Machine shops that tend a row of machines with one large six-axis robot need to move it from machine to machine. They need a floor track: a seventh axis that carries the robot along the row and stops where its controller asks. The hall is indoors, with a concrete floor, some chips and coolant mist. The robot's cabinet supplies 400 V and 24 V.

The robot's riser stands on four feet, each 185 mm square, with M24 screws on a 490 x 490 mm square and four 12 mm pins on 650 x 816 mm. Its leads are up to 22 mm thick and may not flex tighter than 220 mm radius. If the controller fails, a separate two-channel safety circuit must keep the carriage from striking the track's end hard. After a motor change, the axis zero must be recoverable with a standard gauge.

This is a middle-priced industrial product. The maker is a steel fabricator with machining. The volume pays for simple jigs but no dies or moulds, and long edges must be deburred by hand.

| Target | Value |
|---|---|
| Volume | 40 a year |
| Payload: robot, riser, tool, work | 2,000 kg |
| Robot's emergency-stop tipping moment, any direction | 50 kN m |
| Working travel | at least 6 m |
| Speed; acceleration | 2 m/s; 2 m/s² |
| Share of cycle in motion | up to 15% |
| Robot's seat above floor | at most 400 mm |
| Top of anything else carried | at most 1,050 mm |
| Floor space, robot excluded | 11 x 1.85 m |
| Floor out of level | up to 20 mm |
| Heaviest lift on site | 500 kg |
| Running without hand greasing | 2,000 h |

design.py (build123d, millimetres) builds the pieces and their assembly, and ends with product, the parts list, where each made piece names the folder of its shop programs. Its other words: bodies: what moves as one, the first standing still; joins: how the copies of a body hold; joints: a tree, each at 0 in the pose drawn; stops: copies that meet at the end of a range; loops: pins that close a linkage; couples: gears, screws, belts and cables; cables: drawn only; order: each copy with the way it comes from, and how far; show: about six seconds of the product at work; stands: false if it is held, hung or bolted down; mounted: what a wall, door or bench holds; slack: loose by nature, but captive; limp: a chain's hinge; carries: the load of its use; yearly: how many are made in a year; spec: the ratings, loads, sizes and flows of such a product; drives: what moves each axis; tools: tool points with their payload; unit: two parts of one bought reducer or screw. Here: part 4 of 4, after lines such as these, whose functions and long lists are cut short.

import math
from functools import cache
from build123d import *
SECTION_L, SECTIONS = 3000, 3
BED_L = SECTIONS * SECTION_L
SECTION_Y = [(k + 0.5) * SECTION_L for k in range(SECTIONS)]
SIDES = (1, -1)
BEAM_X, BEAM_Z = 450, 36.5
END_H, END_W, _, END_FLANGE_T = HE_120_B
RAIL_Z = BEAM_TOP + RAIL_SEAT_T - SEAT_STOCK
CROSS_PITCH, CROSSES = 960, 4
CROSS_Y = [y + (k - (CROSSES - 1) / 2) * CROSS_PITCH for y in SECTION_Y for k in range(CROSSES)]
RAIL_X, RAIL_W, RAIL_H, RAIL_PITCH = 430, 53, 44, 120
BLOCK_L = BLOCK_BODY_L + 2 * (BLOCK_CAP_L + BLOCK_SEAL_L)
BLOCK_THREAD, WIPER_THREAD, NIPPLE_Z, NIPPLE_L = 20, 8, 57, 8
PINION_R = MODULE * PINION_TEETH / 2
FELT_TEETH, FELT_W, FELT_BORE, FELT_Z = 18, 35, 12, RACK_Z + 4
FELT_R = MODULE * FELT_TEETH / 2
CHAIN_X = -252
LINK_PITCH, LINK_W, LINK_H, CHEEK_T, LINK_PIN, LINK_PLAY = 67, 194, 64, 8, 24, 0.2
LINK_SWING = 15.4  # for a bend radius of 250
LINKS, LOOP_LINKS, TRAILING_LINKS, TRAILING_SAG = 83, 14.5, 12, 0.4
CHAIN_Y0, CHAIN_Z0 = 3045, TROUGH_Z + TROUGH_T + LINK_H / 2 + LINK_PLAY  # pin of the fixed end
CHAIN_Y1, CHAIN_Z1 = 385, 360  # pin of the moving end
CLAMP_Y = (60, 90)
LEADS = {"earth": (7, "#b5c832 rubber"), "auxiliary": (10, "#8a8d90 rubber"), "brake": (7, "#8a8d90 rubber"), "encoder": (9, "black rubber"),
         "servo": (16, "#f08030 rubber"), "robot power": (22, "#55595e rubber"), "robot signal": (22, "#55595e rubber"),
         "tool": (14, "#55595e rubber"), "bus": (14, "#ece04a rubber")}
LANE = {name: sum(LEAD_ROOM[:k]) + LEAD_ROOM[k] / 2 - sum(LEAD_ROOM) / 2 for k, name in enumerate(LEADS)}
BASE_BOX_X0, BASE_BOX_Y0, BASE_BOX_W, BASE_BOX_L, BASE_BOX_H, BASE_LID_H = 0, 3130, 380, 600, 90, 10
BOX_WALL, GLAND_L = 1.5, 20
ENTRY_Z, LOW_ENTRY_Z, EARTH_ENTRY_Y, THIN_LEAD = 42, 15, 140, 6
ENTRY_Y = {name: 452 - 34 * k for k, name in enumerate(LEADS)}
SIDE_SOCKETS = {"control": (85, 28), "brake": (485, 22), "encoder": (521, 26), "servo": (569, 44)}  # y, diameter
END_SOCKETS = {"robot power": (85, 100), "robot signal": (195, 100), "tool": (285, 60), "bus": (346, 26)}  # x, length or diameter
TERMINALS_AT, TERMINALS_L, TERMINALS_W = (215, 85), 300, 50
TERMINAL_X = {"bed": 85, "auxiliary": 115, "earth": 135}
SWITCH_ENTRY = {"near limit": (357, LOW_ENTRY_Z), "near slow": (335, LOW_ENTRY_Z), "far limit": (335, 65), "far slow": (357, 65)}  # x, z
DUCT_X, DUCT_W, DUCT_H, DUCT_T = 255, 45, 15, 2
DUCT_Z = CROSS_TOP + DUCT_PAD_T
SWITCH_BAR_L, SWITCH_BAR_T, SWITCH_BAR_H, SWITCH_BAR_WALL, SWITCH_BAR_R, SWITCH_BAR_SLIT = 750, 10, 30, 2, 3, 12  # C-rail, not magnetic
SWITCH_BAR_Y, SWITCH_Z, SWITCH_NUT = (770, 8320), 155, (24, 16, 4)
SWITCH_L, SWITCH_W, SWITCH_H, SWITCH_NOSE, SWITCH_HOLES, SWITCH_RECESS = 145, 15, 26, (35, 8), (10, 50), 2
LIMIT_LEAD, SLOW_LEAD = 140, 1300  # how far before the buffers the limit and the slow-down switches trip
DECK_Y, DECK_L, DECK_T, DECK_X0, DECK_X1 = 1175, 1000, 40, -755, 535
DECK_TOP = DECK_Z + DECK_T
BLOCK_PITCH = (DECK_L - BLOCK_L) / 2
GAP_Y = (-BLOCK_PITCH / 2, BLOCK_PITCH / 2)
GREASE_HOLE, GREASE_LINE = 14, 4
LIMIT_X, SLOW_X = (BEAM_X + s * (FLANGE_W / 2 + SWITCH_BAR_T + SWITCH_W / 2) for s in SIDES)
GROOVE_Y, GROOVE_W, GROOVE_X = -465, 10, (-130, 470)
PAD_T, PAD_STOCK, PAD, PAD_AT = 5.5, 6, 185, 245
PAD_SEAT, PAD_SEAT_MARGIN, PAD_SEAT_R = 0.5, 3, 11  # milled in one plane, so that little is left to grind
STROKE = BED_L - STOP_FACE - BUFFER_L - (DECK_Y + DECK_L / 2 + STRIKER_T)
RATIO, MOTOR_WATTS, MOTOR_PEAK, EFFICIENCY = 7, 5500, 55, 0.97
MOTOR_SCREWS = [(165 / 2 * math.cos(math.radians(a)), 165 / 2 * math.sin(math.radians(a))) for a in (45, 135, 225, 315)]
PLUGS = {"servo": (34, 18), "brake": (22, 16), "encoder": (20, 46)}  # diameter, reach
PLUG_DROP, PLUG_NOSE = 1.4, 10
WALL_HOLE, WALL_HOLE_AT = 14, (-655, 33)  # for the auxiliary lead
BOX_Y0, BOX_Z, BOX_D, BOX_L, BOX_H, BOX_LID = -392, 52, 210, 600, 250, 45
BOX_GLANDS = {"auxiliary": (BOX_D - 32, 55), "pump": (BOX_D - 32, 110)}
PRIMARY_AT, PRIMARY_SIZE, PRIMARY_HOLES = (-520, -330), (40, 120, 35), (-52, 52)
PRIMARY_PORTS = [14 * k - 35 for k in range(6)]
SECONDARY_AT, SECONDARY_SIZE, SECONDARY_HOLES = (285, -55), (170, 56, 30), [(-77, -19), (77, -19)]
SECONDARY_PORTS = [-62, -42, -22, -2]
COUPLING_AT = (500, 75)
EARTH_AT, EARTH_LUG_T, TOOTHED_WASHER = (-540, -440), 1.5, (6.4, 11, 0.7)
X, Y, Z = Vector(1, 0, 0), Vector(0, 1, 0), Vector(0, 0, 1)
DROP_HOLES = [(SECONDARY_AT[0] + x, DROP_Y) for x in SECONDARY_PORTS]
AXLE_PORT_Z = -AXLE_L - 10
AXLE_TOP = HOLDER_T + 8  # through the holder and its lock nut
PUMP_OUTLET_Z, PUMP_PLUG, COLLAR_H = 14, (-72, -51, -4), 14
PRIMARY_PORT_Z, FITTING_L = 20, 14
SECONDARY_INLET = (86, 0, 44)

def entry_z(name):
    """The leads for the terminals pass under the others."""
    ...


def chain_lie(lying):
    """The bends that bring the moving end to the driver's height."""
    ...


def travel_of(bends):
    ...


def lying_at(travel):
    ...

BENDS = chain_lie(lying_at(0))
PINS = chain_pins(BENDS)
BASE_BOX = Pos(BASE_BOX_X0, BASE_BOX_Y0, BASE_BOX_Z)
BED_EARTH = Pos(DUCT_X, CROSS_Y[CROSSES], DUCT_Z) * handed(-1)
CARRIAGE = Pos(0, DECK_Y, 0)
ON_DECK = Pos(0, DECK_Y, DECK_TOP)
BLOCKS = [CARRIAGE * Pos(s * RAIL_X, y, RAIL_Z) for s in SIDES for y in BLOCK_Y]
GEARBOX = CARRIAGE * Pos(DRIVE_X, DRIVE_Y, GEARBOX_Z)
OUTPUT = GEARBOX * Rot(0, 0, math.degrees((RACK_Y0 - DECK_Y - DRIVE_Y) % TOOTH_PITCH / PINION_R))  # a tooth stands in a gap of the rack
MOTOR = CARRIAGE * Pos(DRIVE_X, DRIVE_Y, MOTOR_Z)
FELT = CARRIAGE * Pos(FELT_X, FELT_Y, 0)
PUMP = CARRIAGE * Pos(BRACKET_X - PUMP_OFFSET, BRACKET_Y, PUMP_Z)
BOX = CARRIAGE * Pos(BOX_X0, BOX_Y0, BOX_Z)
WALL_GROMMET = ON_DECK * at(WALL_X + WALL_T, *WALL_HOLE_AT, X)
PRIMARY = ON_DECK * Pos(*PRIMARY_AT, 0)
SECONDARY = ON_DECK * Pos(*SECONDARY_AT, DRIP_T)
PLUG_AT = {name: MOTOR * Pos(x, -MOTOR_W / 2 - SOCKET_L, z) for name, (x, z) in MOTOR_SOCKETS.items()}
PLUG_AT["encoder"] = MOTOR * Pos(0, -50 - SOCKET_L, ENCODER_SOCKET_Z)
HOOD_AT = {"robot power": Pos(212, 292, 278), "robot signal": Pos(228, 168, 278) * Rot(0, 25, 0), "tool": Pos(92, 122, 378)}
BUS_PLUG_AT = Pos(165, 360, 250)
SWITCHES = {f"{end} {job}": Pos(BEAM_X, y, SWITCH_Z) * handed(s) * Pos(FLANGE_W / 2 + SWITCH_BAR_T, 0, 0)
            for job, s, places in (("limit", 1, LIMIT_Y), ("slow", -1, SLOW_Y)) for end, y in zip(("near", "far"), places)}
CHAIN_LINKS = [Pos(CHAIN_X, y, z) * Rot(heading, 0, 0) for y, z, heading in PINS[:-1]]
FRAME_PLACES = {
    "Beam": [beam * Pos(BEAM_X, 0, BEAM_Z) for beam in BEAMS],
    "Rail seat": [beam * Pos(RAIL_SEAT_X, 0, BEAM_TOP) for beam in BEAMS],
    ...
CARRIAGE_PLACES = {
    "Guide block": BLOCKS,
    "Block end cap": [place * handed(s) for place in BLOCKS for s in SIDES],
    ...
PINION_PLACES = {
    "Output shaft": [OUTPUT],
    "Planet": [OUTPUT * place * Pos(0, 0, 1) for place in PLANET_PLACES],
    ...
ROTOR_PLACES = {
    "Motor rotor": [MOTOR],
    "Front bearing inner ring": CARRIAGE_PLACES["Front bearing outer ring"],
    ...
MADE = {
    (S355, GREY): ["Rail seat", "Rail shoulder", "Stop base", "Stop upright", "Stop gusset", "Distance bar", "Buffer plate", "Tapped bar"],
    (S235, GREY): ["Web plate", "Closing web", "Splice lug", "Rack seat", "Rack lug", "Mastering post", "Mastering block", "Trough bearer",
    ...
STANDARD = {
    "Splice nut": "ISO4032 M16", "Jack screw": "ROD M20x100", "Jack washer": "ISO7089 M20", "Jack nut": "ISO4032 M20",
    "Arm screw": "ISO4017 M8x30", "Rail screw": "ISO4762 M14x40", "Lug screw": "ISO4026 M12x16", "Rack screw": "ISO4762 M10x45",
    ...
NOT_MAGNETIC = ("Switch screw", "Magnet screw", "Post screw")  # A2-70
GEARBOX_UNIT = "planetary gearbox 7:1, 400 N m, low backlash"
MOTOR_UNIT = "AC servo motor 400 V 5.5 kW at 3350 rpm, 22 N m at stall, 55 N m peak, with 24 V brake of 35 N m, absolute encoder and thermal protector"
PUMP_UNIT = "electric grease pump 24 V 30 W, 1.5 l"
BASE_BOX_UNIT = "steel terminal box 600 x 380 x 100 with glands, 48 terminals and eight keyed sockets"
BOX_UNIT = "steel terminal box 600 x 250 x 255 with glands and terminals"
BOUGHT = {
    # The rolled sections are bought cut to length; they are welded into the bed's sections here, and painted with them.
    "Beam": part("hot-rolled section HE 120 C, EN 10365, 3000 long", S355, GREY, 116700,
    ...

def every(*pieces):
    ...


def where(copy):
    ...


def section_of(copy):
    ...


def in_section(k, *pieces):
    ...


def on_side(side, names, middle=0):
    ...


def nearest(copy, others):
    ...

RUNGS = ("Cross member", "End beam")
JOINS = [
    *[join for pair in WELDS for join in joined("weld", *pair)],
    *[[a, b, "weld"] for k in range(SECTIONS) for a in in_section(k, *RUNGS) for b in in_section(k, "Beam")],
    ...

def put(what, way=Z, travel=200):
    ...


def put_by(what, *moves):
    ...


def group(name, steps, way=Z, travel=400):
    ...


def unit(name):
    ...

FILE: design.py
def section_steps(k):
    """The beams lie in a jig, and the rungs slide in between them."""
    first, *others = sorted(in_section(k, *RUNGS), key=lambda copy: where(copy).Y)
    inward = -Y if k else Y
    return [put(in_section(k, "Beam"), Z, 400),
            *[put(on_side(s, in_section(k, piece)), way * s) for piece, way in (("Splice lug", X), ("Web plate", -X)) for s in SIDES],
            put([first], Z, 400), put(in_section(k, "Box carrier"), Y, SECTION_L), *[put([copy], Y, SECTION_L) for copy in others],
            *[put_by(in_section(k, piece), inward * END_W, Z * 400) for piece in ("Tapped bar", "Closing web")],
            *[put(in_section(k, piece), Z, 400)
              for piece in ("Rail seat", "Rail shoulder", "Rack seat", "Rack lug", "Trough bearer", "Duct pad", "Switch bar", "Mastering post",
                            "Mastering block")]]


def beside_web(side, piece):
    """The copies that stand to the right (1) or left (-1) of their beam's web."""
    return [copy for copy in every(piece) if (where(copy).X - math.copysign(BEAM_X, where(copy).X)) * side > 0]


def onto_jacks(piece):
    """Down into the bay, in under the top flange, and down the stud."""
    return [put_by([copy for copy in beside_web(s, piece) if (SECTION_Y[section_of(copy)] - where(copy).Y) * e > 0], Z * 55, Vector(s, e) * 100, Z * 400)
            for s in SIDES for e in SIDES]


def into_switch_bar(copy):
    mouth = where(nearest(copy, every("Switch bar"))).Y + SWITCH_BAR_L / 2
    return put_by([copy], Y * (mouth + SWITCH_NUT[1] - where(copy).Y), Z * 400)


def end_of(k, piece):
    return [copy for copy in every(piece) if (where(copy).Y > BED_L / 2) == k]


def block_unit(k):
    return [f"Guide block-{k + 1}", *[f"{piece}-{2 * k + e}" for piece in ("Block end cap", "Block wiper") for e in (1, 2)]]


ORDER = [
    put("Foot plate"), put("Jack screw"), put("Carrying nut"),
    *[step for k in range(SECTIONS) for step in group(f"bed section {k + 1}", section_steps(k))],
    *onto_jacks("Jack washer"), *onto_jacks("Jack nut"),
    *[put_by(on_side(s, every(piece)), way, X * s * 200) for piece, way in (("Splice bolt", Y * -60), ("Splice nut", Y * 30)) for s in SIDES],
    put("Floor anchor"),  # drilled through the plates once the bed is aligned
    put("Guide rail"), put("Middle rail"), put("Rail screw"), put("Rail cap"),
    put("Rack"), put("Lug screw", X, 100), put("Rack screw"), put("Rack dowel"),
    put(every("Trough side")[:2] + every("Trough side")[4:]), put(every("Trough side")[2:4]), put("Trough tie", Y), put("Trough screw"),
    put("Short glide bar"), put("Long glide bar"),
    *[put(on_side(s, every(piece), CHAIN_X), way * s, 40) for piece, way in (("Glide bush", -X), ("Glide screw", X)) for s in SIDES],
    put(unit(BASE_BOX_UNIT)), put("Base box screw"), put("Base lid"), put("Base lid screw"),
    put("Bed earth lug"), put("Bed toothed washer"), put("Bed earth screw"),
    put("Short duct"), put("Long duct"), put("Duct screw"),
    *map(into_switch_bar, sorted(every("Switch nut"), key=lambda copy: where(copy).Y)),
    *[put(beside_web(s, piece), X * s, 60) for piece in ("Limit switch", "Switch screw") for s in SIDES],
    *[put(block_unit(k), -Y, 2000) for k in reversed(range(len(BLOCKS)))],
    *group("right riser", [put(["Riser-1"]), put(["Switch magnet-3"], -Z), put("Magnet screw", -Z)]), put(["Riser-2"]),
    *group("deck", [put("Deck"), put("Robot pad"), put("Locating pad"), put("Striker"), put("Box hanger", -X), put("Guard strip", -Z), put("Datum lug", -Z),
                    put("Magnet post", -Z), put(every("Switch magnet")[:2], -Z), put("Post screw", -Z)]), put("Block screw"), put("Riser dowel"),
    *[step for k, name in enumerate(("near stop", "far stop"))
      for step in group(name, [put(end_of(k, piece)) for piece in ("Stop base", "Stop upright", "Stop gusset")])],
    put("Stop screw"), put("Heel screw"),
    *group("near buffers", [put("Buffer plate"), put(end_of(0, "Buffer"), Y), put("Distance bar", -Y)]),
    put("Bar washer", -Y), put("Bar screw", -Y), put(end_of(1, "Buffer"), -Y), put("Buffer nut", Y),
    put("Mastering plate", -Y), put("Mastering screw", -Y),
    *group("drive", [put(unit(GEARBOX_UNIT)), put("Mesh plate", -Z), put("Gearbox screw", -Z), put("Key", Plane(OUTPUT).x_dir),
                     put("Pinion", -Z), put("End washer", -Z), put("Pinion lock washer", -Z), put("Pinion screw", -Z)]),
    put("Mesh washer", Z, 60), put("Mesh screw", Z, 60), put("Push block"), put("Push block screw"), put("Push screw", -X), put("Push nut", -X),
    put(unit(MOTOR_UNIT)), put("Hub screw", X), put("Hub hole cap", X),
    *[put_by([copy], Z * 45, Vector(x, y)) for copy, (x, y) in zip(every("Motor screw"), MOTOR_SCREWS)],
    *group("felt pinion", [put("Felt holder"), put("Felt axle", -Z), put("Axle nut"), put("Felt pinion", -Z), put("Felt clip", -X), put("Axle plug", -Z),
                           put("Grease fitting")]), put("Holder washer"), put("Holder screw"), put("Pinion guard", -X), put("Guard screw", -Z, 60),
    *group("shelf", [put("Shelf"), put("Shelf arm"), put("Shelf wall"), put("Wall grommet", X), put(every("Chain driver", "Strain relief")),
                     put("Driver screw"), put("Driver nut", -Z)]), put("Shelf screw"), put("Arm screw"),
    put(unit(BOX_UNIT), -X), put("Box screw", -X, 300), put("Terminal lid", -X), put("Terminal lid screw", -X),
    *group("pump bracket", [put("Pump bracket"), put("Bracket foot", X)], Z, 700), put("Bracket screw", Z, 300),
    put(unit(PUMP_UNIT), -X, 400), put("Pump screw", X),
    put("Primary distributor"), put("Distributor plate"), put("Secondary distributor"), put("Distributor screw"), put("Hose coupling"),
    put("Grommet"), put("Deck earth lug"), put("Deck toothed washer"), put("Deck earth screw"),
    put(every("Chain anchor", "Fixed strain relief")), put("Anchor screw"),
    *[{"put": [copy], "in_place": "opened"} for copy in every("Chain link")],
    put("Servo plug", -Y, 60), put("Brake plug", -Y, 60), put("Encoder plug", -Y, 60), put(every("Robot plug", "Tool plug", "Bus plug")),
]


# ================================================================ cables and grease lines
def run(body, d, *corners):
    """Points and directions along straights that meet in bends of a little over three diameters' radius."""
    corners = [Vector(c) for c in corners]
    ways = [(b - a).normalized() for a, b in zip(corners, corners[1:])]
    points = [(corners[0], ways[0])]
    for corner, before, after in zip(corners[1:], ways, ways[1:]):
        back = 3.4 * d * math.tan(math.radians(before.get_angle(after)) / 2)
        points += [(corner - before * back, before), (corner + after * back, after)]
    return [[body, list(point), list(way)] for point, way in points + [(corners[-1], ways[-1])]]


def spot(place, x=0, y=0, z=0):
    return (place * Pos(x, y, z)).position


def line(body, d, finish, *corners):
    return {"d": d, "finish": finish, "through": run(body, d, *corners)}


def in_base_box(name):
    """A lead's corners, from its end to the line of its gland."""
    if name in SIDE_SOCKETS:
        x, y = 4 * LEADS[name][0], SIDE_SOCKETS[name][0]
        return [(BOX_WALL, y), (x, y), (x, ENTRY_Y[name])]
    x, y = (END_SOCKETS[name][0], BASE_BOX_L - BOX_WALL) if name in END_SOCKETS else (TERMINAL_X[name], TERMINAL_Y)
    return [(x, y), (x, ENTRY_Y[name])]


def chain_lead(name, *corners):
    """From its socket or terminal in the base box through the chain and its strain relief, and on over the carriage."""
    (d, finish), x = LEADS[name], CHAIN_X + LANE[name]
    inside = [spot(BASE_BOX, *corner, entry_z(name)) for corner in in_base_box(name)]
    on_bed = run("frame", d, *inside, (x, inside[-1].Y, inside[-1].Z), (x, CHAIN_Y0 + 130, CHAIN_Z0), (x, CHAIN_Y0, CHAIN_Z0))
    in_chain = [[LINK_BODIES[k], list(spot(link, LANE[name], LINK_PITCH / 2)), list(Plane(link).y_dir)] for k, link in enumerate(CHAIN_LINKS) if k % 2]
    return {"d": d, "finish": finish, "through": on_bed + in_chain + run("carriage", d, (x, CHAIN_Y1 + CLAMP_Y[0] - 10, CHAIN_Z1), *corners)}


def ahead(name, y):
    return CHAIN_X + LANE[name], y, CHAIN_Z1


def motor_lead(name, turn, beside, z):
    """Round the robot's seat, and up to the motor."""
    d, reach = PLUGS[name]
    plug, x = spot(PLUG_AT[name], 0, -reach, -PLUG_DROP * d), CHAIN_X + LANE[name]
    return chain_lead(name, ahead(name, 500), (x, turn, z), (beside, turn, z), (beside, plug.Y, z), (plug.X, plug.Y, z), plug)


def hood_lead(name, turn, z, *corners):
    x = CHAIN_X + LANE[name]
    lead = chain_lead(name, ahead(name, 500), (x, turn, z), *corners, spot(HOOD_AT[name], -3.6 * LEADS[name][0]), spot(HOOD_AT[name]))
    lead["through"][-1][0] = f"{name} plug"
    return lead


def block_nipples(side):
    """The four nipples that face the two gaps between a rail's blocks, each with the y at which its line arrives."""
    return [(spot(CARRIAGE, side * RAIL_X, gap + s * ((BLOCK_PITCH - BLOCK_L) / 2 - NIPPLE_L), RAIL_Z + NIPPLE_Z), DECK_Y + gap + s * 2.5)
            for gap in GAP_Y for s in (-1, 1)]


def primary_port(k):
    return spot(PRIMARY, PRIMARY_SIZE[0] / 2 + FITTING_L, PRIMARY_PORTS[k], PRIMARY_PORT_Z)


def left_block_line(k, nipple, y):
    port, x = primary_port(4 - k), nipple.X + (-8, 0, 8, 14)[k]
    return line("carriage", GREASE_LINE, CLEAR_TUBE, port, (x, port.Y, port.Z), (nipple.X, y, port.Z), (nipple.X, y, nipple.Z), nipple)


def right_block_line(k, nipple, y):
    port, drop = spot(SECONDARY, SECONDARY_PORTS[k], 10, SECONDARY_SIZE[2] + 2 * FITTING_L), spot(ON_DECK, *DROP_HOLES[k])
    return line("carriage", GREASE_LINE, "black plastic", port, port + Z * 45, (port.X, (port.Y + drop.Y) / 2, port.Z + 75), (drop.X, drop.Y, port.Z + 45),
                (drop.X, drop.Y, nipple.Z), (drop.X, y, nipple.Z), (nipple.X, y, nipple.Z), nipple)


def switch_lead(name, straight, *corners):
    """Straight out of a switch, by corners whose y counts from there to a lane under the bed or in the duct, and in at the base box's far wall."""
    start, out = (spot(SWITCHES[name], SWITCH_W / 2, SWITCH_L / 2 + y) for y in (0, straight))
    x, height = SWITCH_ENTRY[name]
    behind = spot(BASE_BOX, x, BASE_BOX_L + (52 if "slow" in name else 44), height)
    way = [(px, out.Y + py, pz) for px, py, pz in corners]
    lane, _, z = way[-1]
    return line("frame", THIN_LEAD, "#8a8d90 rubber", start, out, *way, (lane, behind.Y, z), (behind.X, behind.Y, z), behind,
                spot(BASE_BOX, x, TERMINAL_Y + 50, height), spot(BASE_BOX, x, TERMINAL_Y, min(height, ENTRY_Z)))


LINK_BODIES = [f"chain link {k + 1}" for k in range(LINKS)]
CLEAR_TUBE, UNDER_BED, IN_DUCT, IN_GROOVE = "#e6c9a0 plastic", BEAM_Z - 8, DUCT_Z + DUCT_H - 4.5, DECK_TOP - GROOVE_W / 2
TERMINAL_Y, OVER_DUCT = TERMINALS_AT[1] + TERMINALS_W / 2, DUCT_Z + DUCT_H + 7
AUX_GLAND, PUMP_GLAND = (spot(BOX, *xy, BOX_H) for xy in BOX_GLANDS.values())
THROUGH_WALL, OVER_AUX = spot(WALL_GROMMET), DECK_TOP + WALL_HOLE_AT[1] + 12
TO_TERMINALS = Z * (25 - BOX_H / 2)
PUMP_LEAD, PUMP_OUTLET, PRIMARY_INLET = spot(PUMP, *PUMP_PLUG), spot(PUMP, 82, 0, PUMP_OUTLET_Z), spot(PRIMARY, 0, 0, PRIMARY_SIZE[2] + FITTING_L)
FELT_INLET, COUPLING, HOSE_END = spot(FELT, 0, 0, DECK_TOP + AXLE_TOP + FITTING_L), spot(ON_DECK, *COUPLING_AT, 10), spot(SECONDARY, *SECONDARY_INLET)
DECK_EARTH, BOX_EARTH = spot(ON_DECK * Pos(*EARTH_AT), 28, 0, 4.5), spot(BASE_BOX, -50, EARTH_ENTRY_Y, ENTRY_Z)
FEED, FELT_FEED, GROOVE = primary_port(0), primary_port(5), DECK_Y + GROOVE_Y

CABLES = [
    motor_lead("servo", 615, -400, 398), motor_lead("encoder", 595, -420, 415), motor_lead("brake", 580, -435, 428),
    chain_lead("auxiliary", ahead("auxiliary", THROUGH_WALL.Y), (AUX_GLAND.X, THROUGH_WALL.Y, THROUGH_WALL.Z),
               (AUX_GLAND.X, AUX_GLAND.Y, THROUGH_WALL.Z), AUX_GLAND + TO_TERMINALS),
    chain_lead("earth", ahead("earth", 502), (-450, 502, 340), (-450, DECK_EARTH.Y, 340), DECK_EARTH + X * 15, DECK_EARTH),
    hood_lead("robot power", 640, 410, (-70, 610, 435), (133, 262, 444)),
    hood_lead("robot signal", 615, 395, (-80, 565, 415), (140, 180, 420)),
    hood_lead("tool", 575, 380, (-115, 550, 395)),
    chain_lead("bus", ahead("bus", 500), (CHAIN_X + LANE["bus"] + 15, 560, 430), (0, 460, 480), spot(BUS_PLUG_AT, z=190), spot(BUS_PLUG_AT)),
    line("carriage", THIN_LEAD, "black rubber", PUMP_GLAND + TO_TERMINALS, *[(end.X, end.Y, OVER_AUX) for end in (PUMP_GLAND, PUMP_LEAD)], PUMP_LEAD),
    line("frame", *LEADS["earth"], spot(BED_EARTH, 28, 0, 4.5), (BOX_EARTH.X, CROSS_Y[CROSSES], DUCT_Z + 4.5),
         (BOX_EARTH.X, BOX_EARTH.Y, DUCT_Z + 4.5), BOX_EARTH, *[spot(BASE_BOX, TERMINAL_X["bed"], y, ENTRY_Z) for y in (EARTH_ENTRY_Y, TERMINAL_Y)]),
    line("frame", 14, "#8a8d90 rubber", *[spot(BASE_BOX, x, SIDE_SOCKETS["control"][0], ENTRY_Z) for x in (BOX_WALL, TERMINALS_AT[0] - TERMINALS_L / 2)]),
    switch_lead("near limit", 170, (LIMIT_X, 0, UNDER_BED), (310, 0, UNDER_BED)),
    switch_lead("near slow", 60, (SLOW_X, 0, UNDER_BED - 8), (290, 0, UNDER_BED - 8)),
    switch_lead("far limit", 60, (LIMIT_X, 0, UNDER_BED), (DUCT_X - 10, 0, UNDER_BED), (DUCT_X - 10, 210, UNDER_BED),
                (DUCT_X - 10, 210, IN_DUCT)),
    switch_lead("far slow", 60, (DUCT_X - DUCT_W, 0, SWITCH_Z), (DUCT_X - DUCT_W, 0, OVER_DUCT), (DUCT_X + 10, 0, OVER_DUCT), (DUCT_X + 10, -100, IN_DUCT)),
]
# Every block has one section of 50 mm3 a cycle to itself: the end blocks by one line, the middle ones half at each end.
# The primary has three for the left blocks, one for the felt pinion, and one of 150 that feeds the secondary's three
GREASE_LINES = [
    line("carriage", 6, CLEAR_TUBE, PUMP_OUTLET, (PRIMARY_INLET.X, PUMP_OUTLET.Y, PUMP_OUTLET.Z), PRIMARY_INLET),
    line("carriage", GREASE_LINE, CLEAR_TUBE, FELT_FEED, FELT_FEED + X * 20, (FELT_FEED.X + 20, FELT_INLET.Y, FELT_INLET.Z + 25), FELT_INLET + Z * 25, FELT_INLET),
    line("carriage", GREASE_LINE, CLEAR_TUBE, FEED, (-410, FEED.Y, FEED.Z), (-410, GROOVE, DECK_TOP + 8),
         (GROOVE_X[0], GROOVE, DECK_TOP + 8), (GROOVE_X[0] + 60, GROOVE, IN_GROOVE),
         (GROOVE_X[1] - 50, GROOVE, IN_GROOVE), (GROOVE_X[1] - 10, GROOVE, COUPLING.Z), (COUPLING.X, GROOVE, COUPLING.Z), COUPLING - Y * 10),
    line("carriage", 12, "#3a3835 rubber", COUPLING - X * 10, COUPLING - X * 40, HOSE_END + X * 40, HOSE_END),
    *[left_block_line(k, *nipple) for k, nipple in enumerate(block_nipples(-1))],
    *[right_block_line(k, *nipple) for k, nipple in enumerate(block_nipples(1))],
]


SPEED, SLOW_SPEED, ACCELERATION = 2000, 800, 2000
SOFT_LIMIT = LIMIT_LEAD + 10  # the controller's working range ends so far before each pair of buffers


def show():
    end = STROKE - SOFT_LIMIT

    def speed(travel):
        free = max(min(travel, STROKE - travel) - SLOW_LEAD, 0)
        return min(SPEED, math.sqrt(SLOW_SPEED ** 2 + 2 * ACCELERATION * free), math.sqrt(2 * ACCELERATION * min(travel, end - travel)))

    def seconds(a, b, parts=20):
        return sum((b - a) / parts / speed(a + (b - a) * (k + 0.5) / parts) for k in range(parts))

    first, last = lying_at(0), lying_at(end)
    steps, before = [], 0
    for lying in [k / 2 for k in range(math.floor(2 * first), math.floor(2 * last), -1)] + [last]:
        bends = chain_lie(lying)
        travel = travel_of(bends)
        pins = {f"chain pin {k + 1}": bends[k] - BENDS[k] for k in range(LINKS - TRAILING_LINKS)}
        steps.append({"move": {"travel": travel, **pins}, "seconds": seconds(before, travel), "steady": True})
        before = travel
    return steps

THRUST = RATIO * EFFICIENCY * 1000 / PINION_R  # newtons at the rack for each N m of the motor
PAYLOAD = 2000  # with the carriage, the rotor and drag it asks 6.4 kN at full acceleration, of 9.3 at peak
# At full speed the motor gives 15.7 N m for good. Loaded moves ask 23 to 35 N m RMS, so the axis may run for 45% of a cycle
# in long moves and 20% in short ones; for the rest it stands while the robot works.
MOTOR_RATED = MOTOR_WATTS / (RATIO * SPEED / PINION_R)
# The robot's emergency stop lifts one beam with 43 kN and presses the other down with 68 kN; the nearest foot takes up to three quarters.
TIPPING, MOVING_WEIGHT = 50000, 25500  # N m, N
BEAM_LOADS = [round(TIPPING * 1000 / (2 * BEAM_X) + s * MOVING_WEIGHT / 2) for s in SIDES]
DRIVE_AXIS = {"on": "carriage", "type": "hinge", "axis": [0, 0, 1]}

product = {
    "name": "Robot floor track (seventh axis)",
    "yearly": 40,
    "pieces": {
        **{name: {"folder": name.lower().replace(" ", "_"), "material": material, "finish": finish} for (material, finish), names in MADE.items() for name in names},
        **{name: {"bought": size} for name, size in STANDARD.items()},
        **{name: {"bought": STANDARD[name], "finish": "stainless steel"} for name in NOT_MAGNETIC},
        **BOUGHT,
    },
    "bodies": {
        "frame": every(*FRAME_PLACES), "carriage": every(*CARRIAGE_PLACES), "pinion": every(*PINION_PLACES),
        "rotor": every(*ROTOR_PLACES), "felt pinion": every("Felt pinion"),
        **{LINK_BODIES[k]: [f"Chain link-{k + 1}"] for k in range(LINKS)},
        **{f"{name} plug": [copy] for name, copy in zip(HOOD_AT, every("Robot plug", "Tool plug"))},
    },
    "joins": JOINS,
    "joints": [
        {"name": "travel", "type": "slide", "on": "frame", "moves": "carriage", "at": [RAIL_X, DECK_Y, RAIL_Z + RAIL_H / 2], "axis": [0, 1, 0], "range": [0, STROKE]},
        {"name": "pinion", "moves": "pinion", "at": list(spot(GEARBOX)), **DRIVE_AXIS},
        {"name": "rotor", "moves": "rotor", "at": list(spot(MOTOR)), **DRIVE_AXIS},
        {"name": "felt pinion", "moves": "felt pinion", "at": list(spot(FELT, z=FELT_Z + FELT_W / 2)), **DRIVE_AXIS},
        # A link swings 15.4 degrees into the loop, and only about 0.4 back from straight, onto stops that carry the upper run.
        *[{"name": f"chain pin {k + 1}", "type": "hinge", "on": before, "moves": LINK_BODIES[k], "at": [CHAIN_X, *PINS[k][:2]], "axis": [1, 0, 0],
           "range": [-LINK_SWING - BENDS[k], LINK_SWING - BENDS[k]], "limp": True} for k, before in enumerate(["frame"] + LINK_BODIES[:-1])],
        *[{"name": f"{name} plug", "type": "ball", "on": "carriage", "moves": f"{name} plug", "at": list(spot(place)), "axis": list(Plane(place).x_dir),
           "slack": True} for name, place in HOOD_AT.items()],
    ],
    "loops": [{"between": [LINK_BODIES[-1], "carriage"], "at": [CHAIN_X, CHAIN_Y1, CHAIN_Z1], "axis": [1, 0, 0]}],
    # Beyond a slow-down switch the cabinet's safety relay, not the controller, allows only SLOW_SPEED: above it, and at a limit switch,
    # it cuts the amplifier and drops the brake within 100 ms. The slow zone is the loaded carriage's braking way from full speed,
    # and the buffers take what is left.
    "stops": [{"joint": "travel", "at": 0, "between": ["Striker-2", "Buffer-1"]}, {"joint": "travel", "at": STROKE, "between": ["Striker-4", "Buffer-3"]}],
    "couples": [
        {"follows": "pinion", "drive": "travel", "ratio": -math.degrees(1 / PINION_R), "between": ["Pinion-1", "Rack-1"]},
        {"follows": "felt pinion", "drive": "travel", "ratio": -math.degrees(1 / FELT_R), "between": ["Felt pinion-1", "Rack-1"]},
        {"follows": "rotor", "drive": "pinion", "ratio": RATIO, "between": ["Sun shaft-1", "Planet-1"], "unit": True},
    ],
    "drives": [{"joint": "travel", "by": ["Motor stator-1", "Motor rotor-1"], "rated": round(MOTOR_RATED * THRUST), "peak": round(MOTOR_PEAK * THRUST),
                "speed": SPEED, "brake": True}],
    "tools": [{"on": "Deck-1", "at": [0, DECK_Y, DECK_TOP - PAD_SEAT + PAD_T], "payload_kg": PAYLOAD}],
    # All rails come from the robot's cabinet, behind its 25 A breaker and 4 A fuses, each by its own socket on the base box:
    #   400 V three-phase, 18 A (45 A peak), from the seventh axis's amplifier: "servo" lead, 4 x 4 mm2, to the motor
    #   24 V, 1.2 A, from the brake output: "brake" lead to the brake coil
    #   5 V, 0.3 A and serial data, from the amplifier's feedback input: "encoder" lead to the encoder and the winding's thermal protector
    #   24 V, 2 A, from a timed output, by the "control" socket: "auxiliary" lead to the terminal box, and from there to the grease pump
    #   24 V, 20 mA, two channels of the safety relay, by the "control" socket: a lead to each limit and slow-down switch (16 terminals)
    #   the robot's own "robot power", "robot signal", "tool" and "bus" leads only pass through; "earth" bonds the deck and the bed
    "cables": CABLES + GREASE_LINES,
    "order": ORDER,
    "show": show(),
    "carries": [{"on": every("Robot pad"), "newtons": round(PAYLOAD * 9.81)}],
    "stands": False,
    "mounted": every("Floor anchor", "Foot plate"),
    "spec": {
        "grams": 2000000,
        "loads": [{"on": f"Guide rail-{k + 1}", "newtons": newtons, "way": [0, 0, -s], "at": [s * RAIL_X, DECK_Y, RAIL_Z + RAIL_H]}
                  for k, (s, newtons) in enumerate(zip(SIDES, BEAM_LOADS))],
        "flows": [{"of": "grease", "bar": 2, "in": list(FELT_INLET - Z), "out": list(spot(FELT, FELT_BORE / 2 - 1, 0, DECK_TOP + AXLE_PORT_Z)), "bore": 2}],
    },
}
